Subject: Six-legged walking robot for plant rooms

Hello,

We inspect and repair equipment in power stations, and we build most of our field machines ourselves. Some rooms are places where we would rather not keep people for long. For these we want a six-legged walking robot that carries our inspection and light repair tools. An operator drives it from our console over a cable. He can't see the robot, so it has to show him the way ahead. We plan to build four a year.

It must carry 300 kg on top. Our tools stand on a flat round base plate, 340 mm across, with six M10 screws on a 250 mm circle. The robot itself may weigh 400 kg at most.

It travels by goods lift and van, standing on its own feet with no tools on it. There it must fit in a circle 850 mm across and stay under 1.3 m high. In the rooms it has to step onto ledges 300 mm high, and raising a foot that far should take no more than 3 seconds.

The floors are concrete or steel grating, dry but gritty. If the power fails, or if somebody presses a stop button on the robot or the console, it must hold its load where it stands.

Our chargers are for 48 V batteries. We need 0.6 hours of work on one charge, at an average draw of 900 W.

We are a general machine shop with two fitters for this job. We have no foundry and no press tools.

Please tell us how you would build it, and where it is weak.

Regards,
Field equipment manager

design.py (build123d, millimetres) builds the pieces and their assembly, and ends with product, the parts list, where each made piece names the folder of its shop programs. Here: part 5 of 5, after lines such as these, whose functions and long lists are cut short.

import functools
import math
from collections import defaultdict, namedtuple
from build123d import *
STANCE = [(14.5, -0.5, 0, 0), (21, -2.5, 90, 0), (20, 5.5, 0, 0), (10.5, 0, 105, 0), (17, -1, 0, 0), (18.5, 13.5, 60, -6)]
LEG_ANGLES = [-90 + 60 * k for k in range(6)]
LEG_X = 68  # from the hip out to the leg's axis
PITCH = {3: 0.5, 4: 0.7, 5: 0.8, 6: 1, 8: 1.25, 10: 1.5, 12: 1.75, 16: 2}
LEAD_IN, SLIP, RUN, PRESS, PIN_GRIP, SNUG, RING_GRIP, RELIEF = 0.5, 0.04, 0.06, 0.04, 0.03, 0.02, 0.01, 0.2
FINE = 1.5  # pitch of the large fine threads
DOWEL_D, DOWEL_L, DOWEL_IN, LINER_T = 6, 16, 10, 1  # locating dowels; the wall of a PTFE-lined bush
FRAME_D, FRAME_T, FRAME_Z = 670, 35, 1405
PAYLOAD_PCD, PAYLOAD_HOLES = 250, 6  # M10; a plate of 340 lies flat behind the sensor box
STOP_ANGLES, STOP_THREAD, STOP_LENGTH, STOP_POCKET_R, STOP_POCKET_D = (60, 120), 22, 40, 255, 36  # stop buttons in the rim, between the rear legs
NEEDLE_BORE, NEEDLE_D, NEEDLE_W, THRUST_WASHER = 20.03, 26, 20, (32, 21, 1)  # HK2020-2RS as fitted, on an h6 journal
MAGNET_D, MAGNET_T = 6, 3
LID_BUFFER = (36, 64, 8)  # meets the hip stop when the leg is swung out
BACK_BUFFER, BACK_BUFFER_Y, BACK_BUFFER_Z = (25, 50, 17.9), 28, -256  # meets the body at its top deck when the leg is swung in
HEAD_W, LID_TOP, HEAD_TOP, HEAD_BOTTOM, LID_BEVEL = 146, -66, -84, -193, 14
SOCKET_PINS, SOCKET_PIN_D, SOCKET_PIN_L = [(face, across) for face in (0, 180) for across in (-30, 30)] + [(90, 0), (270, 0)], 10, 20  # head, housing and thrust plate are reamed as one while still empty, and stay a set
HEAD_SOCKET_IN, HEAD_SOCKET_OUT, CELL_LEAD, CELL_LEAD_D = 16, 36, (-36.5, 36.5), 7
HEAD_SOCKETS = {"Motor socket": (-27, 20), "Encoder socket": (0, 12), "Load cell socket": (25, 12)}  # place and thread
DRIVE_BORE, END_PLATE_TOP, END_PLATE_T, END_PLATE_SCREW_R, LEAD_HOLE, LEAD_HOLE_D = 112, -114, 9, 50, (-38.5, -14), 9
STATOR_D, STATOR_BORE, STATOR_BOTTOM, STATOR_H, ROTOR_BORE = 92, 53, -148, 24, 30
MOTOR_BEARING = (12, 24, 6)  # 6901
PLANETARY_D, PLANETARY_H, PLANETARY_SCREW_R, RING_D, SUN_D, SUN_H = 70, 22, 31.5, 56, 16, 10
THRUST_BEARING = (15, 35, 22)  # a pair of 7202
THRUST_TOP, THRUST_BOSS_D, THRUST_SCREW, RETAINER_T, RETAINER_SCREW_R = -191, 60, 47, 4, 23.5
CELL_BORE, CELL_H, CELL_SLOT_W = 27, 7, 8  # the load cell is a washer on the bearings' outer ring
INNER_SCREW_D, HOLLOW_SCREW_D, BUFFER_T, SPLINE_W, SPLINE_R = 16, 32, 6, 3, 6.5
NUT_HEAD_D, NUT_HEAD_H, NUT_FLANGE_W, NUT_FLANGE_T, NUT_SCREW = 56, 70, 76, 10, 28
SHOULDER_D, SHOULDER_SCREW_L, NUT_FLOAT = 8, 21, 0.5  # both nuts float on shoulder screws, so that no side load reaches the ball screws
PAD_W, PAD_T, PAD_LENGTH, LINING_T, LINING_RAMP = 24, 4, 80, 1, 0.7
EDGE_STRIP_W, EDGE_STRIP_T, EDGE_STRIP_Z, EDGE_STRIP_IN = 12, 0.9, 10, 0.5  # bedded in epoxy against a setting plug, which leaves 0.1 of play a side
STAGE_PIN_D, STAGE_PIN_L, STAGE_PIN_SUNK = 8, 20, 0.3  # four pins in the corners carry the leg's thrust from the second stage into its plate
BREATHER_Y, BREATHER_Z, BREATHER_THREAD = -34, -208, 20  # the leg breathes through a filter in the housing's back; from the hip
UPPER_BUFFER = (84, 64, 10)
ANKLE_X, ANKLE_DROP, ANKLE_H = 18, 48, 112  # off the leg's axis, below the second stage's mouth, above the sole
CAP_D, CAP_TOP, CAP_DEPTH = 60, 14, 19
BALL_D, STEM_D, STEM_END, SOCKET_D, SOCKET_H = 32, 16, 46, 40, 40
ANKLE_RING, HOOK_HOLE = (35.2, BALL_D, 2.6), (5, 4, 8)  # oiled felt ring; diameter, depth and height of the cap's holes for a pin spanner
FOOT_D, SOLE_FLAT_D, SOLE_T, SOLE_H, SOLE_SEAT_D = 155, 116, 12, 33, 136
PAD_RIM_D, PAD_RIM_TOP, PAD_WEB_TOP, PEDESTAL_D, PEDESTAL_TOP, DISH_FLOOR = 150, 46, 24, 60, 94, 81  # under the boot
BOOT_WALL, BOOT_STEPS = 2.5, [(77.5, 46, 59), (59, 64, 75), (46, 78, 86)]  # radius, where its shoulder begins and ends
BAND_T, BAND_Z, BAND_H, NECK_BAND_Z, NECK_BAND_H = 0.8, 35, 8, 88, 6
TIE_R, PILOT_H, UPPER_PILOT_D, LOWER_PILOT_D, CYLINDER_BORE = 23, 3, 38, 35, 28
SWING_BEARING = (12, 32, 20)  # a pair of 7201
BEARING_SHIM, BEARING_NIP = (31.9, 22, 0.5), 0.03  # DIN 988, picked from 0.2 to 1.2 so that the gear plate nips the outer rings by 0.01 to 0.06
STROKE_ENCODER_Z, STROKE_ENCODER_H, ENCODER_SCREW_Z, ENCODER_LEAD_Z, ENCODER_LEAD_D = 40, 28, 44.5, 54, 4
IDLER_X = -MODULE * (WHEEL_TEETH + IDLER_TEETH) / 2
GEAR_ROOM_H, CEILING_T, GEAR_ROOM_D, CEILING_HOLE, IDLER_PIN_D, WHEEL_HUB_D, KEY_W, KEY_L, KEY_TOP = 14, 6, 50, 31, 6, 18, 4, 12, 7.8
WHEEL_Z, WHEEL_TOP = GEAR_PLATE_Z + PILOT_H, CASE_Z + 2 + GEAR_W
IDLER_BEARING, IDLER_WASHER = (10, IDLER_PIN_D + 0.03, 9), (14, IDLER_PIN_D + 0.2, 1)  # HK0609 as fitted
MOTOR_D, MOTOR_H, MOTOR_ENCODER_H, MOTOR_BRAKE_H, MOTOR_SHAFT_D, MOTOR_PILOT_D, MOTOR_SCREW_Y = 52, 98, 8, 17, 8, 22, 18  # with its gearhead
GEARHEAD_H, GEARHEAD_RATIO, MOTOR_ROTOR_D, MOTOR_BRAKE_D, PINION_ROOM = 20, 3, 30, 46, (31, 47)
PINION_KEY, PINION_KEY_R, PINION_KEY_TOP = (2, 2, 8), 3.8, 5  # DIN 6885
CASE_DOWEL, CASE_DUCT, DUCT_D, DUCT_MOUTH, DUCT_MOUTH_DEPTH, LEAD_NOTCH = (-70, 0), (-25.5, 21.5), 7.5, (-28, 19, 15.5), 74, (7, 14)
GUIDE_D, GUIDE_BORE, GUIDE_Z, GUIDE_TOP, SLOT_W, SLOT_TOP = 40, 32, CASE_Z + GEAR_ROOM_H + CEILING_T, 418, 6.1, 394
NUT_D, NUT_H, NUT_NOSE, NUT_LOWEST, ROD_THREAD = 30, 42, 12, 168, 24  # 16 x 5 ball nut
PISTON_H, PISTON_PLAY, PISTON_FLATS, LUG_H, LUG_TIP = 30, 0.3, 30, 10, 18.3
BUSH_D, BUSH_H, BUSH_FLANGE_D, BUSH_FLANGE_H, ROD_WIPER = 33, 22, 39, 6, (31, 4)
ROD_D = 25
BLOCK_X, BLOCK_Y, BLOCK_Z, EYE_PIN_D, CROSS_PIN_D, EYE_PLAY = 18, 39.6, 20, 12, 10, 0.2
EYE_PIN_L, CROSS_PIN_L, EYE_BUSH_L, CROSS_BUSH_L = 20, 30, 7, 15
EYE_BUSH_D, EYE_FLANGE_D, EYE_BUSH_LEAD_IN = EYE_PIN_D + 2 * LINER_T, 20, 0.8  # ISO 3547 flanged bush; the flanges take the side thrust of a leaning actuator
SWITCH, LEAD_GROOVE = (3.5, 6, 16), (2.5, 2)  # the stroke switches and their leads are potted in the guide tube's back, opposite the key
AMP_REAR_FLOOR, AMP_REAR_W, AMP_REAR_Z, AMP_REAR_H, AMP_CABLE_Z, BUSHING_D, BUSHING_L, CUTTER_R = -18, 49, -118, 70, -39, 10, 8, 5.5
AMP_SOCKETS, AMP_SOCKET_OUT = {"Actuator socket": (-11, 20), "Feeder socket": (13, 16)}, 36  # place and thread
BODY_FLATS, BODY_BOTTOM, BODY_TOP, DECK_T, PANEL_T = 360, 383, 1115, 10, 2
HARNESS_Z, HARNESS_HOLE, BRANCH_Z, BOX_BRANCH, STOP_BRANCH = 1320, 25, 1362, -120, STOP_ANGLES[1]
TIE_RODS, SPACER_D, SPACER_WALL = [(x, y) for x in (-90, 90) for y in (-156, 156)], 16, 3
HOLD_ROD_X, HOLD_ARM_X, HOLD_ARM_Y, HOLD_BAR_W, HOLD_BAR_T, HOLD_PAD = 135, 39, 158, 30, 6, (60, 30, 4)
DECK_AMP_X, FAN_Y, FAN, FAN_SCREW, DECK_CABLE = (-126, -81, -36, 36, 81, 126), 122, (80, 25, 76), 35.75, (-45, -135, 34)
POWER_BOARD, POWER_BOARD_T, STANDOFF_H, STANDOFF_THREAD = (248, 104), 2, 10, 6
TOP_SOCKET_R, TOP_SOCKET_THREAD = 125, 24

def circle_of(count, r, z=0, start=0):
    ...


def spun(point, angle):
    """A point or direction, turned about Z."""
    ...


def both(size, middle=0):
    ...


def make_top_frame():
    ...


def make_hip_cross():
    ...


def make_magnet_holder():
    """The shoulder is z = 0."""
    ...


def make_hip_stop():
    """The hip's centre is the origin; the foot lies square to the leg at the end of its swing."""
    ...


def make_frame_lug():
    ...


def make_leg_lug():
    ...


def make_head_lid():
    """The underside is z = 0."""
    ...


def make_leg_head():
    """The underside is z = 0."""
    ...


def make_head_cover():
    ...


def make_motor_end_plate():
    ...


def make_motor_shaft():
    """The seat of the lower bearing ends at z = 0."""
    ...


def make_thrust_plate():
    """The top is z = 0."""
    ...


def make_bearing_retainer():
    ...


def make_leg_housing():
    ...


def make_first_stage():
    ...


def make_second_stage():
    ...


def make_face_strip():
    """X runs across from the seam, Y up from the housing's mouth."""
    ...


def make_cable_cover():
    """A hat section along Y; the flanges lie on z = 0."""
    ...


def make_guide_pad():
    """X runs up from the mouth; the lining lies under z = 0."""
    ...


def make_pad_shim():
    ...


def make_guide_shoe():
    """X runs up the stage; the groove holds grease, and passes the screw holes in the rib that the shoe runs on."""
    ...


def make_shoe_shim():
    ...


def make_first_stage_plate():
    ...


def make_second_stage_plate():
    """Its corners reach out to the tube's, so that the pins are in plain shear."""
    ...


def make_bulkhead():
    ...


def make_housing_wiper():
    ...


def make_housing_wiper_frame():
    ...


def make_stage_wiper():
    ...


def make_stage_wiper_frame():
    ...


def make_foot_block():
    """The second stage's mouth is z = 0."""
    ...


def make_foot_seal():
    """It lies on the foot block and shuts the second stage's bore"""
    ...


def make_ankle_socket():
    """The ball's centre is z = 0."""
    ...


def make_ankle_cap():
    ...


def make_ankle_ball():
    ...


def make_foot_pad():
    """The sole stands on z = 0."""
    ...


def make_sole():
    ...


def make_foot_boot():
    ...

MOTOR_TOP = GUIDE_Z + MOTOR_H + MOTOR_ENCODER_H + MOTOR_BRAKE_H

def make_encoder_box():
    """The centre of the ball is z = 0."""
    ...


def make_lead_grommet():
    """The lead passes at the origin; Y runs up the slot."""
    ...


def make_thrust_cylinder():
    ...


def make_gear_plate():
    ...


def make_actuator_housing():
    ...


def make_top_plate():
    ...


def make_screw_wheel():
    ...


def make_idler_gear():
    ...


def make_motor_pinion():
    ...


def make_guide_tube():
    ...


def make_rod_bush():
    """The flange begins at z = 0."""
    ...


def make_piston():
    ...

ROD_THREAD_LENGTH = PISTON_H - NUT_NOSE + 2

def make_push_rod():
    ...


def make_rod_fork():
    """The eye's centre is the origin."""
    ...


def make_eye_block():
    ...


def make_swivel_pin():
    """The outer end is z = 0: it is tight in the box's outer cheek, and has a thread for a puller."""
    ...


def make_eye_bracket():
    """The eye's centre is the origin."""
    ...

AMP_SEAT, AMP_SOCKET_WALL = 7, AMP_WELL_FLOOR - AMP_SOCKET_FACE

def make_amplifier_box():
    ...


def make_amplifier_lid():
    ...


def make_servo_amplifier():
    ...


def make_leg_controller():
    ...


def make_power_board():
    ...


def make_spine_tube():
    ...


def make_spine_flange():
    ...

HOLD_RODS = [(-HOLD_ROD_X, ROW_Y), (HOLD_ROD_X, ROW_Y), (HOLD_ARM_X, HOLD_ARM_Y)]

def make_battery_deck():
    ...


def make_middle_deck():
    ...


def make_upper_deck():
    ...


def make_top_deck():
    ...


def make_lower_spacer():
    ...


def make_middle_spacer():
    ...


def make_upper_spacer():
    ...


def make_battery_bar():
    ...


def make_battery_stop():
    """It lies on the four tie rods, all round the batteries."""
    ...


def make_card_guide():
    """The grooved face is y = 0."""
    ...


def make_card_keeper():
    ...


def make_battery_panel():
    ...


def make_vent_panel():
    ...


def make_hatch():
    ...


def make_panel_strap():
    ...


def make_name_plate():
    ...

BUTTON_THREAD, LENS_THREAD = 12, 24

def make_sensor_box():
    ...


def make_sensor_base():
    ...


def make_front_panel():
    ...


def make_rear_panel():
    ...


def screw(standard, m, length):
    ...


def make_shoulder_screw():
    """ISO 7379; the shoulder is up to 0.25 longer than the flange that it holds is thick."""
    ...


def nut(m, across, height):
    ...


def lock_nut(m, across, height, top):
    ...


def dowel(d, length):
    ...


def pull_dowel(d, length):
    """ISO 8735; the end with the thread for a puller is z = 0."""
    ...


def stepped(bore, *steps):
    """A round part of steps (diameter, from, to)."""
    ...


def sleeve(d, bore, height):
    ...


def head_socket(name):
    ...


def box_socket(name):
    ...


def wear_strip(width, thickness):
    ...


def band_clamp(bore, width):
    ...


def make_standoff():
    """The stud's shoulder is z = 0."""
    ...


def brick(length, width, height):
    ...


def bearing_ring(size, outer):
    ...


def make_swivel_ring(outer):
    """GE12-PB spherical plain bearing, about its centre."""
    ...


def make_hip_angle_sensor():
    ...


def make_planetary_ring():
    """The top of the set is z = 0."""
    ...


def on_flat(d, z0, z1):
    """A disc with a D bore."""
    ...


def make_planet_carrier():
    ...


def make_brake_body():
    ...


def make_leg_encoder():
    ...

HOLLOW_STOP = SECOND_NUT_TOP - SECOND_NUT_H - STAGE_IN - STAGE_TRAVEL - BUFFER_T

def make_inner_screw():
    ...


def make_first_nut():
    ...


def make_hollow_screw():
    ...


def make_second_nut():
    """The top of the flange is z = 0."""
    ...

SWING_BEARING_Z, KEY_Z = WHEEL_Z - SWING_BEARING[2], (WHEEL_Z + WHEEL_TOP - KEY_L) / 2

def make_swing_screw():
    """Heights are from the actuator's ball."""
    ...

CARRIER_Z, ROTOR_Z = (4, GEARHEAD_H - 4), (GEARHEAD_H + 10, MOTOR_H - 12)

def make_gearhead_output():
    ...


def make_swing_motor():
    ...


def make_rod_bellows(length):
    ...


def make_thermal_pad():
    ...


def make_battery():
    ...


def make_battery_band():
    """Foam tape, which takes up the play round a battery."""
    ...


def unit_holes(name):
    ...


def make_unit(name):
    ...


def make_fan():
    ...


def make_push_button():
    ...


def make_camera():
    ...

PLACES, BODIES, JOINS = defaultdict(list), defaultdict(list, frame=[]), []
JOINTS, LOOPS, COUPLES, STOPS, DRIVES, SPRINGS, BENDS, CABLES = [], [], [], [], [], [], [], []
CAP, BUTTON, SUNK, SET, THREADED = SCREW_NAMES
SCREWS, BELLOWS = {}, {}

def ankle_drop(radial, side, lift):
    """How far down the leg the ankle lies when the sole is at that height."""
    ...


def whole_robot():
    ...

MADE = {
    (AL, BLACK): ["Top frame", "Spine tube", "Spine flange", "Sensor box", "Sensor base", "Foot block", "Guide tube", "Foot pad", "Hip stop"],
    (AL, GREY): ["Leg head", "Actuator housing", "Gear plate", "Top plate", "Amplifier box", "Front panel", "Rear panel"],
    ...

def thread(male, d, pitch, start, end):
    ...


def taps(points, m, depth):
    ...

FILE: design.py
PLANNED = {
    "Battery deck": taps([(x, y, 0) for x, y in TIE_RODS], 8, DECK_T) + taps([(x, y, 0) for x, y in HOLD_RODS], 6, DECK_T),
    "Push rod": [thread(True, ROD_THREAD, FINE, 0, ROD_THREAD_LENGTH)],
    "Piston": [thread(False, ROD_THREAD, FINE, 0, PISTON_H)],
    "Ankle socket": [thread(True, SOCKET_D, FINE, 0, CAP_TOP + 2)],
    "Ankle cap": [thread(False, SOCKET_D, FINE, 3.15, CAP_TOP)],
}
pin_holes = lambda z, d: [{"at": at, "d": d, "size": "H7", "position": 0.02} for at in ([IDLER_X, 0, z], [*CASE_DOWEL, 4])]
CLOSE_SIZES = {
    "Gear plate": pin_holes(4, IDLER_PIN_D - SNUG),
    "Actuator housing": pin_holes(GEAR_ROOM_H + 3, IDLER_PIN_D + SNUG),
    "Leg head": [{"at": [0, 0, END_PLATE_TOP - HEAD_BOTTOM], "d": DRIVE_BORE, "size": "H8"}],
    "Motor end plate": [{"at": [0, 0, END_PLATE_T / 2], "d": DRIVE_BORE - RUN, "size": "h7"}],
}
REAMED_TOGETHER = [["Leg head", "Leg housing"], ["Leg housing", "Thrust plate"], ["Leg head", "Thrust plate"], ["Second stage", "Second stage plate"]]
SWING_MOTOR = "brushless servo motor 52 x 78, 48 V, 0.65 N m rated to 4000 rpm, 0.95 N m peak, 9000 rpm top, with planetary gearhead 3:1, incremental encoder and 48 V 8 W holding brake of 0.8 N m"
LEG_MOTOR = "frameless brushless motor 92 x 24, 48 V, 0.1 N m/A, 2 N m at 20 A rated to 3000 rpm, 3 N m at 30 A peak, 4500 rpm top"
NESTED_SCREWS = "telescopic ball screw, splined 16 x 5 in hollow 32 x 5, with ball bearing in the first nut, made to order by a ball screw maker"
SWING_SCREW, PLANETARY = "ball screw 16 x 5 with nut, ends machined", "planetary gear set 4.5:1, size 70"
LEG_BRAKE, SWIVEL_NAME = "spring-applied brake 48 V 8 W, 3.2 N m", "spherical plain bearing GE12-PB"
PAIR_7201, PAIR_7202 = "angular-contact bearing pair 7201 DB", "angular-contact bearing pair 7202 DB"
STEEL, PLASTIC, RUBBER = "steel", "black plastic", "black rubber"


def bought(name, grams, finish=STEEL, threads=(), **more):
    return {"bought": name, "grams": grams, "finish": finish, **({"threads": list(threads)} if threads else {}), **more}


def buffer(size, grams):
    return bought(f"urethane buffer {size}", grams, "#c8a040 rubber", material="TPU")


def band(size, grams):
    return bought(f"stainless worm-drive band clamp {size}", grams, "stainless steel", material="stainless steel 304")


def lined_bush(size, grams):
    return bought(f"PTFE-lined wrapped bush {size}, ISO 3547", grams, "bronze")


def bushing(size, grams):
    return bought(f"ribbed push-in cable bushing {size}", grams, PLASTIC, material="PA6")


def on_deck(unit, name, grams, finish="grey plastic"):
    return bought(name, grams, finish, taps(unit_holes(unit), 4, 9))


def in_panel(name, grams, finish, d, pitch, length):
    # Screwed into its wall; the lock nut that sets its depth and clocks it is left off
    return bought(name, grams, finish, [thread(True, d, pitch, 0, -length)])


BOUGHT = {
    "Swing motor": bought(SWING_MOTOR, 740, "black paint", taps([(0, y, 0) for y in both(2 * MOTOR_SCREW_Y)], 4, 9)),
    "Swing motor rotor": bought(SWING_MOTOR, 300),
    "Swing gearhead output": bought(SWING_MOTOR, 70),
    "Swing motor brake": bought(SWING_MOTOR, 170),
    "Swing motor encoder": bought(SWING_MOTOR, 25, "red plastic"),
    "Swing ball screw": bought(SWING_SCREW, 360, STEEL, [thread(True, 12, 1, SWING_BEARING_Z - 9, SWING_BEARING_Z)]),
    "Swing ball nut": bought(SWING_SCREW, 170, STEEL, [thread(True, ROD_THREAD, FINE, NUT_H, NUT_H + NUT_NOSE)]),
    "Swing bearing outer ring": bought(PAIR_7201, 52),
    "Swing bearing inner ring": bought(PAIR_7201, 22),
    "Swing locknut, thread lock": {"bought": "ISO4035 M12x1"},
    "Wheel key": bought("parallel key DIN 6885 B 4 x 4 x 12", 2),
    "Pinion key": bought("parallel key DIN 6885 B 2 x 2 x 8", 0.3),
    "Idler pin": bought("hardened dowel pin 6 x 26, ISO 8734", 6),
    "Idler bearing": bought("needle bearing HK0609", 2),
    "Idler washer": bought("PTFE-faced thrust washer 6 x 14 x 1", 1, "bronze"),
    "Locating dowel": {"bought": f"ISO2338 {DOWEL_D}x{DOWEL_L}"},
    "Housing dowel": {"bought": "ISO2338 6x16"},
    "Cross pin": bought("hardened dowel pin with internal thread 10 x 30, ISO 8735", 17),
    "Cross bush": lined_bush("10 x 12 x 15", 4),
    "Eye pin": bought("hardened dowel pin with internal thread 12 x 20, ISO 8735", 16),
    "Eye bush": lined_bush("12 x 14 x 7 with flange 20 x 1", 3),
    "Socket pin": bought("hardened dowel pin with internal thread 10 x 20, ISO 8735", 11),
    "Stage pin": bought("hardened dowel pin with internal thread 8 x 20, ISO 8735", 6),
    "Bearing shim": bought("shim ring 22 x 32 x 0.5, DIN 988", 2),
    "Shoulder screw, thread lock": bought("shoulder screw 8 x 10, M6, ISO 7379", 12, STEEL, [thread(True, 6, 1, -NUT_FLANGE_T, -SHOULDER_SCREW_L)]),
    "Pad lining": bought("dry-running wear strip 24 x 1, phenolic fabric with PTFE, 80 long", 3, "brown plastic", material="phenolic laminate"),
    "Edge strip": bought("steel-backed PTFE wear strip 12 x 0.5, 80 long, on its bed of epoxy", 4, "dark grey plastic"),
    "Breather": in_panel("sintered bronze breather filter M20x1.5, 40 um", 25, "bronze", BREATHER_THREAD, FINE, 5),
    "Standoff": bought("hexagon standoff M3 x 10, male and female", 2, "brass", [thread(True, 3, PITCH[3], 0, -STANDOFF_THREAD), *taps([(0, 0, STANDOFF_H)], 3, -STANDOFF_THREAD - 1)]),
    "Back buffer": buffer("25 x 50 x 18", 27),
    "Lid buffer": buffer("36 x 64 x 8", 22),
    "Battery pad": bought("self-adhesive foam rubber pad 60 x 30 x 6", 2, RUBBER, material="foam"),
    "Battery band": bought("self-adhesive foam rubber tape 20 x 2, 520 long", 4, RUBBER, material="foam"),
    "Swivel outer ring": bought(SWIVEL_NAME, 20),
    "Swivel inner ring": bought(SWIVEL_NAME, 22),
    "Stroke encoder": bought("multiturn absolute magnetic encoder 35 x 28 with radial lead, SSI on RS-422, 5 V", 60, PLASTIC),
    "Sensor magnet": {"bought": "MAGNET 6x3"},
    "Stroke switch": bought("inductive limit switch 3.5 x 6 x 16, side-sensing, 1.5 mm, 12 V, normally closed", 2, PLASTIC),
    "Nut buffer": buffer("28 x 16 x 14", 7),
    "Piston buffer": buffer("31 x 25.5 x 6", 2),
    "Rod wiper": bought("rod wiper 25 x 31 x 4", 2, RUBBER, material="rubber NBR"),
    "Thermal pad": bought("self-adhesive thermal pad 42 x 84 x 1", 10, "grey rubber", material="silicone"),
    "Needle bearing": bought("sealed needle bearing HK2020-2RS", 19),
    "Thrust washer": bought("PTFE-faced thrust washer 21 x 32 x 1", 4, "bronze"),
    "Hip angle sensor": bought("magnetic angle encoder with flange 40 and pilot 26, SSI on RS-422, 5 V", 18, PLASTIC),
    "Hip limit switch": bought("magnetic angle switch with flange 40 and pilot 26, 24 V, closed between two set angles", 18, PLASTIC),
    "Leg motor stator": bought(LEG_MOTOR, 680, "copper"),
    "Leg motor rotor": bought(LEG_MOTOR, 250),
    "Motor bearing outer ring": {"bought": "BEARING 6901"},
    "Motor bearing inner ring": {"bought": "BEARING 6901"},
    "Planetary ring": bought(PLANETARY, 230, STEEL, taps(circle_of(4, PLANETARY_SCREW_R), 4, -12)),
    "Sun gear": bought(PLANETARY, 9),
    "Planet carrier": bought(PLANETARY, 240),
    "Leg brake": bought(LEG_BRAKE, 400),
    "Leg brake disc": bought(LEG_BRAKE, 40, "brown plastic"),
    "Leg encoder": bought("multiturn absolute magnetic encoder 70 x 8, SSI on RS-422, 5 V", 45, PLASTIC),
    "Leg bearing outer ring": bought(PAIR_7202, 64),
    "Leg bearing inner ring": bought(PAIR_7202, 28),
    "Leg locknut, thread lock": bought("bearing locknut KM2 M15x1", 10, STEEL, [thread(False, 15, 1, 0, 5)]),
    "Stop nut, thread lock": bought("bearing locknut KM6 M30x1.5", 43, STEEL, [thread(False, 30, FINE, 0, 7)]),
    "Inner ball screw": bought(NESTED_SCREWS, 700, STEEL, [thread(True, 15, 1, THRUST_TOP, THRUST_TOP + 8)]),
    "First stage nut": bought(NESTED_SCREWS, 1000),
    "Hollow ball screw": bought(NESTED_SCREWS, 1450, STEEL, [thread(True, 30, FINE, HOLLOW_STOP - 9, HOLLOW_STOP)]),
    "Second stage nut": bought(NESTED_SCREWS, 700),
    "Upper leg buffer": buffer("84 x 64 x 10", 28),
    "Lower leg buffer": buffer("44 x 32 x 6", 5),
    "Leg limit switch": in_panel("inductive limit switch M8x1, 2 mm on all metals, 24 V, normally open", 8, "stainless steel", 8, 1, 5),
    "Upper leg limit switch": in_panel("inductive limit switch M8x1, 2 mm on all metals, 24 V, normally closed", 8, "stainless steel", 8, 1, 5),
    "Actuator socket": in_panel("keyed hybrid socket M20x1 with plug, 63 V, 3 poles of 20 A and 16 of 2 A", 55, PLASTIC, AMP_SOCKETS["Actuator socket"][1], 1, AMP_SOCKET_WALL),
    "Feeder socket": in_panel("keyed hybrid socket M16x1 with plug, 63 V, 3 poles of 20 A and 2 of 2 A", 40, PLASTIC, AMP_SOCKETS["Feeder socket"][1], 1, AMP_SOCKET_WALL),
    "Motor socket": in_panel("keyed power socket M20x1 with plug, 63 V, 3 poles of 30 A and 2 of 2 A", 75, PLASTIC, HEAD_SOCKETS["Motor socket"][1], 1, HEAD_SOCKET_IN),
    "Encoder socket": in_panel("keyed screened socket M12x1 with plug, 8 poles", 25, PLASTIC, HEAD_SOCKETS["Encoder socket"][1], 1, HEAD_SOCKET_IN),
    "Load cell socket": in_panel("keyed socket M12x1 with plug, 5 poles", 25, PLASTIC, HEAD_SOCKETS["Load cell socket"][1], 1, HEAD_SOCKET_IN),
    "Cable bushing": bushing("10 x 7.5", 1),
    "Spine bushing": bushing("25 x 22", 2),
    "Battery cable bushing": bushing("34 x 30", 4),
    "Harness bushing": bushing("76 x 72", 10),
    "Load cell": bought("load washer 20 kN, 350 ohm bridge, 35 x 27 x 7", 20, "stainless steel"),
    "Ankle felt ring": bought("oiled felt ring 32 x 35 x 2.6", 1, "grey felt", material="felt"),
    "Foot band": band("155 x 8", 25),
    "Neck band": band("65 x 6", 8),
    "Battery": bought("sealed lead-acid battery 12 V 22 Ah", 6400, "grey plastic"),
    "Gait computer": on_deck("Gait computer", "fanless computer 24 V 35 W with CAN and fibre link", 1500, "aluminium"),
    "Contactor": on_deck("Contactor", "DC contactor 48 V 100 A with positively driven auxiliary contact of 10 A and normally closed mirror contact, 24 V coil with suppressor", 450, PLASTIC),
    "Precharge relay": on_deck("Precharge relay", "precharge relay 48 V with 10 ohm 50 W resistor and 5 A fuse, 24 V coil", 110, "aluminium"),
    "Branch fuses": on_deck("Branch fuses", "fuses 58 V 15 A, 10 A and 7.5 A in a triple holder", 70, PLASTIC),
    "Logic converter": on_deck("Logic converter", "DC converter 48 V to 24 V 300 W", 500, "aluminium"),
    "Safety relay": on_deck("Safety relay", "two-channel safety relay 24 V with watchdog input and feedback loop", 200, "yellow plastic"),
    "Main fuse": on_deck("Main fuse", "fuse 58 V 100 A in holder", 90, PLASTIC),
    "Timer relay": on_deck("Timer relay", "on-delay timer relay 24 V, 1 s, contact 5 A", 70),
    "Logic fuses": on_deck("Logic fuses", "mini blade fuses 32 V 2 A, 1 A, 3 A and 3 A in a four-way block with minus bar", 90, PLASTIC),
    "Braking clamp": on_deck("Braking clamp", "regeneration clamp 58 V 200 W", 300, "black paint"),
    "Inclinometer": on_deck("Inclinometer", "two-axis inclinometer, CAN, 24 V", 120, PLASTIC),
    "Fan": bought("fan 80 x 25, 24 V 2 W", 90, PLASTIC),
    "Isolator": in_panel("battery isolator switch 48 V 100 A", 150, PLASTIC, TOP_SOCKET_THREAD, FINE, 30),
    "Link socket": in_panel("keyed circular socket for the console link and its stop button", 60, PLASTIC, TOP_SOCKET_THREAD, FINE, 30),
    "Charging socket": in_panel("keyed circular charging socket 58 V 15 A", 60, PLASTIC, TOP_SOCKET_THREAD, FINE, 30),
    "Push button": in_panel("square illuminated push button 24 V, M12x1", 10, "white plastic", BUTTON_THREAD, 1, 24),
    "Camera": in_panel("barrel camera with lens, 24 V 2 W", 110, "chrome", LENS_THREAD, FINE, 50),
    "Emergency stop button": in_panel("emergency stop button, two channels, 24 V", 60, "red plastic", STOP_THREAD, FINE, STOP_LENGTH),
    "Lock nut M6": {"bought": "ISO7040 M6"},
    "Lock nut M8": {"bought": "ISO7040 M8"},
}


def all_pieces():
    pieces = {name: {"folder": name.lower().replace(" ", "_"), "material": material, "finish": finish, **({"threads": PLANNED[name]} if name in PLANNED else {})}
              for (material, finish), names in MADE.items() for name in names}
    pieces.update(BOUGHT)
    pieces.update({name: {"bought": f"{standard} M{m}x{length}", "finish": "stainless steel"} for name, (standard, m, length) in SCREWS.items()})
    pieces.update({name: bought(f"rod bellows 25 / 40 x 54, 150 stroke, with two band clamps, place {name[-1]}", 63, RUBBER, material="rubber EPDM") for name in BELLOWS})
    return pieces


def stride(moves):
    """Joint values that carry each ankle (forward, up) from where it stands with its sole on the floor."""
    values, offset = {}, LEG_X + ANKLE_X
    for number, (forward, up) in moves.items():
        radial, side, lift, _ = STANCE[number - 1]
        drop = ankle_drop(radial, side, lift)
        x, y, z = (Rot(0, -radial, 0) * Rot(side, 0, 0) * Pos(offset, 0, -drop)).position + Vector(spun((0, -forward, up - lift), -LEG_ANGLES[number - 1]))
        reach = math.sqrt(x * x + y * y + z * z - offset ** 2)
        swing = math.asin(y / reach)
        values[f"leg {number} radial swing"] = round(math.degrees(math.atan2(x, -z) - math.atan2(offset, reach * math.cos(swing))) - radial, 2)
        values[f"leg {number} side swing"] = round(math.degrees(swing) - side, 2)
        values[f"leg {number} extension"] = round((reach - drop) / 2, 1)
    return values


def tripods(odd, even, seconds):
    return {"move": stride({number: odd if number % 2 else even for number in range(1, len(LEG_ANGLES) + 1)}), "seconds": seconds}


SHOW = [tripods((0, 0), (0, 0), 0.6), tripods((0, 120), (0, 0), 0.8), tripods((170, 120), (-170, 0), 1.2), tripods((170, 0), (-170, 0), 0.8),
        tripods((170, 0), (-170, 120), 0.8), tripods((0, 0), (0, 380), 1.7), tripods((0, 0), (0, 0), 2.4)]


def copies(name, shape):
    return [place * shape for place in PLACES[name]]


if __name__ == "__main__":
    ORDER = whole_robot()
    assembly = Compound(children=[
        *copies("Top frame", make_top_frame()),  # Top frame
        *copies("Hip stop", make_hip_stop()),  # Hip stop
        *copies("Battery deck", make_battery_deck()),  # Battery deck
        *copies("Battery bar", make_battery_bar()),  # Battery bar
        *copies("Battery stop", make_battery_stop()),  # Battery stop
        *copies("Lower spacer", make_lower_spacer()),  # Lower spacer
        *copies("Middle deck", make_middle_deck()),  # Middle deck
        *copies("Card guide", make_card_guide()),  # Card guide
        *copies("Leg controller", make_leg_controller()),  # Leg controller
        *copies("Card keeper", make_card_keeper()),  # Card keeper
        *copies("Middle spacer", make_middle_spacer()),  # Middle spacer
        *copies("Upper deck", make_upper_deck()),  # Upper deck

        *copies("Servo amplifier", make_servo_amplifier()),  # Servo amplifier
        *copies("Power board", make_power_board()),  # Power board
        *copies("Upper spacer", make_upper_spacer()),  # Upper spacer
        *copies("Spine tube", make_spine_tube()),  # Spine tube
        *copies("Spine flange", make_spine_flange()),  # Spine flange
        *copies("Top deck", make_top_deck()),  # Top deck
        *copies("Battery panel", make_battery_panel()),  # Battery panel
        *copies("Vent panel", make_vent_panel()),  # Vent panel
        *copies("Panel strap", make_panel_strap()),  # Panel strap
        *copies("Hatch", make_hatch()),  # Hatch
        *copies("Name plate", make_name_plate()),  # Name plate
        *copies("First stage plate", make_first_stage_plate()),  # First stage plate
        *copies("Second stage plate", make_second_stage_plate()),  # Second stage plate
        *copies("Bulkhead", make_bulkhead()),  # Bulkhead
        *copies("Thrust plate", make_thrust_plate()),  # Thrust plate
        *copies("Bearing retainer", make_bearing_retainer()),  # Bearing retainer
        *copies("Leg head", make_leg_head()),  # Leg head
        *copies("Motor shaft", make_motor_shaft()),  # Motor shaft
        *copies("Motor end plate", make_motor_end_plate()),  # Motor end plate
        *copies("Head cover", make_head_cover()),  # Head cover
        *copies("Second stage", make_second_stage()),  # Second stage
        *copies("Foot block", make_foot_block()),  # Foot block
        *copies("Foot seal", make_foot_seal()),  # Foot seal
        *copies("Ankle socket", make_ankle_socket()),  # Ankle socket
        *copies("First stage", make_first_stage()),  # First stage
        *copies("Guide pad", make_guide_pad()),  # Guide pad
        *copies("Pad shim", make_pad_shim()),  # Pad shim
        *copies("Guide shoe", make_guide_shoe()),  # Guide shoe
        *copies("Shoe shim", make_shoe_shim()),  # Shoe shim
        *copies("Stage wiper", make_stage_wiper()),  # Stage wiper
        *copies("Stage wiper frame", make_stage_wiper_frame()),  # Stage wiper frame
        *copies("Leg housing", make_leg_housing()),  # Leg housing
        *copies("Face strip", make_face_strip()),  # Face strip
        *copies("Cable cover", make_cable_cover()),  # Cable cover
        *copies("Housing wiper", make_housing_wiper()),  # Housing wiper
        *copies("Housing wiper frame", make_housing_wiper_frame()),  # Housing wiper frame
        *copies("Amplifier box", make_amplifier_box()),  # Amplifier box
        *copies("Amplifier lid", make_amplifier_lid()),  # Amplifier lid
        *copies("Ankle cap", make_ankle_cap()),  # Ankle cap
        *copies("Ankle ball", make_ankle_ball()),  # Ankle ball
        *copies("Foot pad", make_foot_pad()),  # Foot pad
        *copies("Foot boot", make_foot_boot()),  # Foot boot
        *copies("Sole", make_sole()),  # Sole
        *copies("Hip cross", make_hip_cross()),  # Hip cross
        *copies("Magnet holder", make_magnet_holder()),  # Magnet holder
        *copies("Leg lug", make_leg_lug()),  # Leg lug
        *copies("Head lid", make_head_lid()),  # Head lid
        *copies("Frame lug", make_frame_lug()),  # Frame lug
        *copies("Thrust cylinder", make_thrust_cylinder()),  # Thrust cylinder
        *copies("Gear plate", make_gear_plate()),  # Gear plate
        *copies("Screw wheel", make_screw_wheel()),  # Screw wheel
        *copies("Idler gear", make_idler_gear()),  # Idler gear
        *copies("Motor pinion", make_motor_pinion()),  # Motor pinion
        *copies("Actuator housing", make_actuator_housing()),  # Actuator housing
        *copies("Piston", make_piston()),  # Piston
        *copies("Push rod", make_push_rod()),  # Push rod
        *copies("Guide tube", make_guide_tube()),  # Guide tube
        *copies("Rod bush", make_rod_bush()),  # Rod bush
        *copies("Top plate", make_top_plate()),  # Top plate
        *copies("Rod fork", make_rod_fork()),  # Rod fork
        *copies("Eye block", make_eye_block()),  # Eye block
        *copies("Eye bracket", make_eye_bracket()),  # Eye bracket
        *copies("Encoder box", make_encoder_box()),  # Encoder box
        *copies("Lead grommet", make_lead_grommet()),  # Lead grommet
        *copies("Swivel pin", make_swivel_pin()),  # Swivel pin
        *copies("Sensor base", make_sensor_base()),  # Sensor base
        *copies("Sensor box", make_sensor_box()),  # Sensor box
        *copies("Front panel", make_front_panel()),  # Front panel
        *copies("Rear panel", make_rear_panel()),  # Rear panel
        *copies("Battery", make_battery()),  # Battery
        *copies("Battery pad", brick(*HOLD_PAD)),  # Battery pad
        *copies("Battery band", make_battery_band()),  # Battery band
        *copies("Lock nut M6", lock_nut(6, 10, 5.2, 7)),  # Lock nut M6
        *copies("Gait computer", make_unit("Gait computer")),  # Gait computer
        *copies("Contactor", make_unit("Contactor")),  # Contactor
        *copies("Precharge relay", make_unit("Precharge relay")),  # Precharge relay
        *copies("Logic converter", make_unit("Logic converter")),  # Logic converter
        *copies("Safety relay", make_unit("Safety relay")),  # Safety relay
        *copies("Main fuse", make_unit("Main fuse")),  # Main fuse
        *copies("Battery cable bushing", stepped(30, (DECK_CABLE[2], -DECK_T - 1, 0), (38, 0, 2))),  # Battery cable bushing
        *copies("Timer relay", make_unit("Timer relay")),  # Timer relay
        *copies("Logic fuses", make_unit("Logic fuses")),  # Logic fuses
        *copies("Standoff", make_standoff()),  # Standoff
        *copies("Harness bushing", stepped(72, (FAN[2], -DECK_T - 1, 0), (80, 0, 2))),  # Harness bushing
        *copies("Thermal pad", make_thermal_pad()),  # Thermal pad
        *copies("Fan", make_fan()),  # Fan
        *copies("Spine bushing", stepped(22, (HARNESS_HOLE, -BUSHING_L, 0), (28, 0, 1.5))),  # Spine bushing
        *copies("Cable bushing", stepped(7.5, (BUSHING_D, -BUSHING_L, 0), (12.5, 0, 1.5))),  # Cable bushing
        *copies("Branch fuses", make_unit("Branch fuses")),  # Branch fuses
        *copies("Braking clamp", make_unit("Braking clamp")),  # Braking clamp
        *copies("Inclinometer", make_unit("Inclinometer")),  # Inclinometer
        *copies("Isolator", stepped(0, (TOP_SOCKET_THREAD, -30, 0), (44, 0, 8), (20, 8, 28))),  # Isolator
        *copies("Link socket", stepped(0, (TOP_SOCKET_THREAD, -30, 0), (32, 0, 4), (26, 4, 20))),  # Link socket
        *copies("Charging socket", stepped(0, (TOP_SOCKET_THREAD, -30, 0), (32, 0, 4), (28, 4, 16))),  # Charging socket
        *copies("Lock nut M8", lock_nut(8, 13, 6.8, 9.2)),  # Lock nut M8
        *copies("Inner ball screw", make_inner_screw()),  # Inner ball screw
        *copies("First stage nut", make_first_nut()),  # First stage nut
        *copies("Hollow ball screw", make_hollow_screw()),  # Hollow ball screw
        *copies("Second stage nut", make_second_nut()),  # Second stage nut
        *copies("Shoulder screw, thread lock", make_shoulder_screw()),  # Shoulder screw, thread lock
        *copies("Upper leg buffer", sleeve(*UPPER_BUFFER)),  # Upper leg buffer
        *copies("Lower leg buffer", sleeve(44, HOLLOW_SCREW_D + 0.5, BUFFER_T)),  # Lower leg buffer
        *copies("Stop nut, thread lock", sleeve(45, 30, 7)),  # Stop nut, thread lock
        *copies("Leg bearing outer ring", bearing_ring(THRUST_BEARING, True)),  # Leg bearing outer ring
        *copies("Leg bearing inner ring", bearing_ring(THRUST_BEARING, False)),  # Leg bearing inner ring
        *copies("Leg locknut, thread lock", stepped(15, (21, 0, 1), (25, 1, 5))),  # Leg locknut, thread lock
        *copies("Planetary ring", make_planetary_ring()),  # Planetary ring
        *copies("Sun gear", on_flat(SUN_D - 0.6, -SUN_H - 1, -1)),  # Sun gear
        *copies("Planet carrier", make_planet_carrier()),  # Planet carrier
        *copies("Leg motor stator", sleeve(STATOR_D - SLIP, STATOR_BORE, STATOR_H)),  # Leg motor stator
        *copies("Leg motor rotor", sleeve(STATOR_BORE - 1, ROTOR_BORE, STATOR_H)),  # Leg motor rotor
        *copies("Motor bearing outer ring", bearing_ring(MOTOR_BEARING, True)),  # Motor bearing outer ring
        *copies("Motor bearing inner ring", bearing_ring(MOTOR_BEARING, False)),  # Motor bearing inner ring
        *copies("Sensor magnet", sleeve(MAGNET_D, 0, MAGNET_T)),  # Sensor magnet
        *copies("Leg brake", make_brake_body()),  # Leg brake
        *copies("Leg brake disc", on_flat(50, 0, 5)),  # Leg brake disc
        *copies("Leg encoder", make_leg_encoder()),  # Leg encoder
        *copies("Motor socket", head_socket("Motor socket")),  # Motor socket
        *copies("Encoder socket", head_socket("Encoder socket")),  # Encoder socket
        *copies("Load cell socket", head_socket("Load cell socket")),  # Load cell socket
        *copies("Load cell", sleeve(THRUST_BEARING[1] - 0.1, CELL_BORE, CELL_H)),  # Load cell
        *copies("Ankle felt ring", sleeve(*ANKLE_RING)),  # Ankle felt ring
        *copies("Leg limit switch", stepped(0, (8, -5, 0), (12, 0, 8))),  # Leg limit switch
        *copies("Upper leg limit switch", stepped(0, (8, -5, 0), (12, 0, 8))),  # Upper leg limit switch
        *copies("Pad lining", wear_strip(PAD_W, LINING_T)),  # Pad lining
        *copies("Edge strip", wear_strip(EDGE_STRIP_W, EDGE_STRIP_T)),  # Edge strip
        *copies("Breather", stepped(0, (BREATHER_THREAD, -5, 0), (24, 0, 5), (20, 5, 14))),  # Breather
        *copies("Back buffer", brick(*BACK_BUFFER)),  # Back buffer
        *copies("Lid buffer", brick(*LID_BUFFER)),  # Lid buffer
        *copies("Actuator socket", box_socket("Actuator socket")),  # Actuator socket
        *copies("Feeder socket", box_socket("Feeder socket")),  # Feeder socket
        *copies("Socket pin", pull_dowel(SOCKET_PIN_D, SOCKET_PIN_L)),  # Socket pin
        *copies("Stage pin", pull_dowel(STAGE_PIN_D, STAGE_PIN_L)),  # Stage pin
        *copies("Foot band", band_clamp(FOOT_D, BAND_H)),  # Foot band
        *copies("Neck band", band_clamp(PEDESTAL_D + 2 * BOOT_WALL, NECK_BAND_H)),  # Neck band
        *copies("Needle bearing", sleeve(NEEDLE_D, NEEDLE_BORE, NEEDLE_W)),  # Needle bearing
        *copies("Thrust washer", sleeve(*THRUST_WASHER)),  # Thrust washer
        *copies("Hip angle sensor", make_hip_angle_sensor()),  # Hip angle sensor
        *copies("Hip limit switch", make_hip_angle_sensor()),  # Hip limit switch
        *copies("Locating dowel", dowel(DOWEL_D, DOWEL_L)),  # Locating dowel
        *copies("Swing bearing outer ring", bearing_ring(SWING_BEARING, True)),  # Swing bearing outer ring
        *copies("Swing bearing inner ring", bearing_ring(SWING_BEARING, False)),  # Swing bearing inner ring
        *copies("Bearing shim", sleeve(*BEARING_SHIM)),  # Bearing shim
        *copies("Swing ball screw", make_swing_screw()),  # Swing ball screw
        *copies("Swing ball nut", stepped(INNER_SCREW_D + 0.1, (NUT_D, 0, NUT_H), (ROD_THREAD, NUT_H, NUT_H + NUT_NOSE))),  # Swing ball nut
        *copies("Nut buffer", sleeve(28, INNER_SCREW_D + 0.5, NUT_LOWEST - WHEEL_TOP)),  # Nut buffer
        *copies("Wheel key", brick(KEY_W, KEY_W, KEY_L)),  # Wheel key
        *copies("Swing locknut, thread lock", nut(12, 18, 6)),  # Swing locknut, thread lock
        *copies("Idler pin", dowel(IDLER_PIN_D, 26)),  # Idler pin
        *copies("Idler bearing", sleeve(*IDLER_BEARING)),  # Idler bearing
        *copies("Idler washer", sleeve(*IDLER_WASHER)),  # Idler washer
        *copies("Housing dowel", dowel(IDLER_PIN_D, 16)),  # Housing dowel
        *copies("Swing motor", make_swing_motor()),  # Swing motor
        *copies("Swing motor rotor", stepped(0, (MOTOR_SHAFT_D, CARRIER_Z[1] + 0.5, MOTOR_TOP - GUIDE_Z - 1), (MOTOR_ROTOR_D, *ROTOR_Z))),  # Swing motor rotor
        *copies("Swing gearhead output", make_gearhead_output()),  # Swing gearhead output
        *copies("Pinion key", brick(*PINION_KEY)),  # Pinion key
        *copies("Swing motor brake", sleeve(MOTOR_BRAKE_D, MOTOR_SHAFT_D + 1, MOTOR_BRAKE_H)),  # Swing motor brake
        *copies("Swing motor encoder", sleeve(MOTOR_D - 10, MOTOR_SHAFT_D + 1, MOTOR_ENCODER_H)),  # Swing motor encoder
        *copies("Stroke switch", brick(*SWITCH)),  # Stroke switch
        *copies("Piston buffer", sleeve(GUIDE_BORE - 1, ROD_D + 0.5, BUFFER_T)),  # Piston buffer
        *copies("Rod wiper", sleeve(ROD_WIPER[0], ROD_D, ROD_WIPER[1])),  # Rod wiper
        *copies("Cross pin", pull_dowel(CROSS_PIN_D, CROSS_PIN_L)),  # Cross pin
        *copies("Cross bush", sleeve(CROSS_PIN_D + 2 * LINER_T, CROSS_PIN_D + SLIP, CROSS_BUSH_L)),  # Cross bush
        *copies("Eye pin", pull_dowel(EYE_PIN_D, EYE_PIN_L)),  # Eye pin
        *copies("Eye bush", stepped(EYE_PIN_D + SLIP, (EYE_FLANGE_D, 0, LINER_T), (EYE_BUSH_D, LINER_T, EYE_BUSH_L))),  # Eye bush
        *copies("Stroke encoder", sleeve(LOWER_PILOT_D - SLIP, 0, STROKE_ENCODER_H)),  # Stroke encoder
        *copies("Swivel outer ring", make_swivel_ring(True)),  # Swivel outer ring
        *copies("Swivel inner ring", make_swivel_ring(False)),  # Swivel inner ring
        *copies("Push button", make_push_button()),  # Push button
        *copies("Camera", make_camera()),  # Camera
        *copies("Emergency stop button", stepped(0, (STOP_THREAD, -STOP_LENGTH, 0), (29, 0, 8), (18, 8, 20), (32, 20, 32))),  # Emergency stop button
        *copies("Rod bellows A", make_rod_bellows(BELLOWS["Rod bellows A"])),  # Rod bellows A
        *copies("Rod bellows B", make_rod_bellows(BELLOWS["Rod bellows B"])),  # Rod bellows B
        *copies("Rod bellows C", make_rod_bellows(BELLOWS["Rod bellows C"])),  # Rod bellows C
        *copies("Rod bellows D", make_rod_bellows(BELLOWS["Rod bellows D"])),  # Rod bellows D
        *copies("Rod bellows E", make_rod_bellows(BELLOWS["Rod bellows E"])),  # Rod bellows E
        *copies("Rod bellows F", make_rod_bellows(BELLOWS["Rod bellows F"])),  # Rod bellows F
        *copies("Rod bellows G", make_rod_bellows(BELLOWS["Rod bellows G"])),  # Rod bellows G
        *copies("Rod bellows H", make_rod_bellows(BELLOWS["Rod bellows H"])),  # Rod bellows H
        *copies("Rod bellows I", make_rod_bellows(BELLOWS["Rod bellows I"])),  # Rod bellows I
        *copies("Rod bellows J", make_rod_bellows(BELLOWS["Rod bellows J"])),  # Rod bellows J
        *copies("Rod bellows K", make_rod_bellows(BELLOWS["Rod bellows K"])),  # Rod bellows K
        *copies("Rod bellows L", make_rod_bellows(BELLOWS["Rod bellows L"])),  # Rod bellows L
        *copies("Countersunk screw M3x10, thread lock", screw(SUNK, 3, 10)),  # Countersunk screw M3x10, thread lock
        *copies("Countersunk screw M4x10, thread lock", screw(SUNK, 4, 10)),  # Countersunk screw M4x10, thread lock
        *copies("Countersunk screw M4x12, thread lock", screw(SUNK, 4, 12)),  # Countersunk screw M4x12, thread lock
        *copies("Countersunk screw M4x16, thread lock", screw(SUNK, 4, 16)),  # Countersunk screw M4x16, thread lock
        *copies("Countersunk screw M4x20, thread lock", screw(SUNK, 4, 20)),  # Countersunk screw M4x20, thread lock
        *copies("Countersunk screw M4x35, thread lock", screw(SUNK, 4, 35)),  # Countersunk screw M4x35, thread lock
        *copies("Countersunk screw M5x6, thread lock", screw(SUNK, 5, 6)),  # Countersunk screw M5x6, thread lock
        *copies("Countersunk screw M5x10, thread lock", screw(SUNK, 5, 10)),  # Countersunk screw M5x10, thread lock
        *copies("Countersunk screw M5x12, thread lock", screw(SUNK, 5, 12)),  # Countersunk screw M5x12, thread lock
        *copies("Set screw M4x8, thread lock", screw(SET, 4, 8)),  # Set screw M4x8, thread lock
        *copies("Cap screw M3x8, thread lock", screw(CAP, 3, 8)),  # Cap screw M3x8, thread lock
        *copies("Cap screw M4x16, thread lock", screw(CAP, 4, 16)),  # Cap screw M4x16, thread lock
        *copies("Cap screw M4x20, thread lock", screw(CAP, 4, 20)),  # Cap screw M4x20, thread lock
        *copies("Cap screw M4x30, thread lock", screw(CAP, 4, 30)),  # Cap screw M4x30, thread lock
        *copies("Cap screw M4x35, thread lock", screw(CAP, 4, 35)),  # Cap screw M4x35, thread lock
        *copies("Cap screw M5x30, thread lock", screw(CAP, 5, 30)),  # Cap screw M5x30, thread lock
        *copies("Cap screw M5x60, thread lock", screw(CAP, 5, 60)),  # Cap screw M5x60, thread lock
        *copies("Cap screw M5x65, thread lock", screw(CAP, 5, 65)),  # Cap screw M5x65, thread lock
        *copies("Cap screw M6x25, thread lock", screw(CAP, 6, 25)),  # Cap screw M6x25, thread lock
        *copies("Cap screw M8x20, thread lock", screw(CAP, 8, 20)),  # Cap screw M8x20, thread lock
        *copies("Cap screw M8x25, thread lock", screw(CAP, 8, 25)),  # Cap screw M8x25, thread lock
        *copies("Cap screw M8x35, thread lock", screw(CAP, 8, 35)),  # Cap screw M8x35, thread lock
        *copies("Cap screw M8x40, thread lock", screw(CAP, 8, 40)),  # Cap screw M8x40, thread lock
        *copies("Cap screw M10x25, thread lock", screw(CAP, 10, 25)),  # Cap screw M10x25, thread lock
        *copies("Cap screw M10x35, thread lock", screw(CAP, 10, 35)),  # Cap screw M10x35, thread lock
        *copies("Cap screw M10x40, thread lock", screw(CAP, 10, 40)),  # Cap screw M10x40, thread lock
        *copies("Button screw M3x5, thread lock", screw(BUTTON, 3, 5)),  # Button screw M3x5, thread lock
        *copies("Button screw M3x6, thread lock", screw(BUTTON, 3, 6)),  # Button screw M3x6, thread lock
        *copies("Button screw M3x10, thread lock", screw(BUTTON, 3, 10)),  # Button screw M3x10, thread lock
        *copies("Button screw M3x12, thread lock", screw(BUTTON, 3, 12)),  # Button screw M3x12, thread lock
        *copies("Button screw M4x10, thread lock", screw(BUTTON, 4, 10)),  # Button screw M4x10, thread lock
        *copies("Button screw M4x12, thread lock", screw(BUTTON, 4, 12)),  # Button screw M4x12, thread lock
        *copies("Button screw M5x8, thread lock", screw(BUTTON, 5, 8)),  # Button screw M5x8, thread lock
        *copies("Button screw M5x12, thread lock", screw(BUTTON, 5, 12)),  # Button screw M5x12, thread lock
        *copies("Button screw M6x10, thread lock", screw(BUTTON, 6, 10)),  # Button screw M6x10, thread lock
        *copies("Button screw M6x20, thread lock", screw(BUTTON, 6, 20)),  # Button screw M6x20, thread lock
        *copies("Threaded rod M6x200, thread lock", screw(THREADED, 6, 200)),  # Threaded rod M6x200, thread lock
        *copies("Threaded rod M8x745, thread lock", screw(THREADED, 8, 745)),  # Threaded rod M8x745, thread lock
    ])

    product = {
        "name": "Six-legged walking robot with telescoping legs",
        "yearly": 4,
        "pieces": all_pieces(),
        "bodies": BODIES,
        "joins": JOINS,
        "joints": JOINTS,
        "loops": LOOPS,
        "couples": COUPLES,
        "stops": STOPS,
        "springs": SPRINGS,
        "bends": BENDS,
        "drives": DRIVES,
        "tools": [{"on": "Top frame-1", "at": [0, 0, FRAME_Z + FRAME_T], "payload_kg": 300}],
        "balances": True,
        # Supply rails
        #   48 V, 100 A: four batteries in series > main fuse > isolator > two contactors in series > power board; 16 mm2 cables.
        #   The power board has a fuse for each way: 15 A for a swing amplifier, 20 A for an extension amplifier, 7.5 A for the braking clamp.
        #   The first contactor closes on no load; the precharge relay bridges the second and charges the bus (10.8 mF through 10 ohm, 0.11 s); the timer closes the second after 1 s.
        #   The charging socket reaches the batteries through the 15 A branch fuse.
        #   48 V brake rail, 4 A: from behind the isolator > 7.5 A branch fuse > auxiliary contacts of both contactors in series > power board > a core of each feeder.
        #   It alone feeds the 18 brakes and the amplifiers' gate drivers, and no motor can feed it back.
        #   24 V, 12 A: logic converter, fed from behind the isolator through the 10 A branch fuse > logic fuses: 2 A leg controllers, 1 A fan, 3 A safety relay with all coils, 3 A computer.
        #   12 V, 5 V and 3.3 V are made on the boards.
        # Drives
        #   12 swing motors, 13 A, 20 A peak: the amplifier in the box under each. The actuator's plug takes three cables: phases of 1.5 mm2 with the brake;
        #   motor encoder with both stroke switches; stroke encoder. A feeder of 1.5 mm2 with the brake rail and a CAN pair comes down the back of the leg to the box's second plug.
        #   6 extension motors, 20 A, 30 A peak (15 and 23 A from the bus): the amplifiers on the upper deck; a screened cable of 2.5 mm2 with the brake's pair runs to the motor socket,
        #   and a screened cable of three pairs to the encoder socket. All amplifiers are built for 20 A, 30 A peak; all absolute encoders are read over RS-422.
        #   Each brake is let off by its amplifier from the brake rail: when either contactor opens, all bridges go dead and all brakes close, whatever the processors do.
        # Sensors and controls
        #   Load cell, both hip angle sensors and the chain of limit switches: that leg's controller, which talks CAN to the gait computer and the amplifiers.
        #   The chain is closed within the travel: the hip's switch opens at both ends of the radial swing, the lower leg switch when the stage leaves it, the upper one when the stage reaches it.
        #   Inclinometer, camera, both push buttons and the console link: gait computer. Fan: logic converter.
        #   The two stop buttons in the rim, the console's stop button (wired through the link socket) and the computer's watchdog work the safety relay,
        #   whose outputs feed the first contactor, the precharge relay and, through the timer, the second contactor. It resets only if both mirror contacts have closed.
        # Plugs on the boards and the ties that hold the harnesses are left off
        "cables": CABLES,
        "tolerances": {name: {"general": "ISO 2768-mK", "features": features} for name, features in CLOSE_SIZES.items()} | {"together": REAMED_TOGETHER},
        "order": ORDER,
        "show": SHOW,
        "spec": {"grams": 350000, "volts": 48, "watts": 900, "run_hours": 0.6, "mates": [["Top frame-1", f"PCD {PAYLOAD_PCD}"]]},
    }
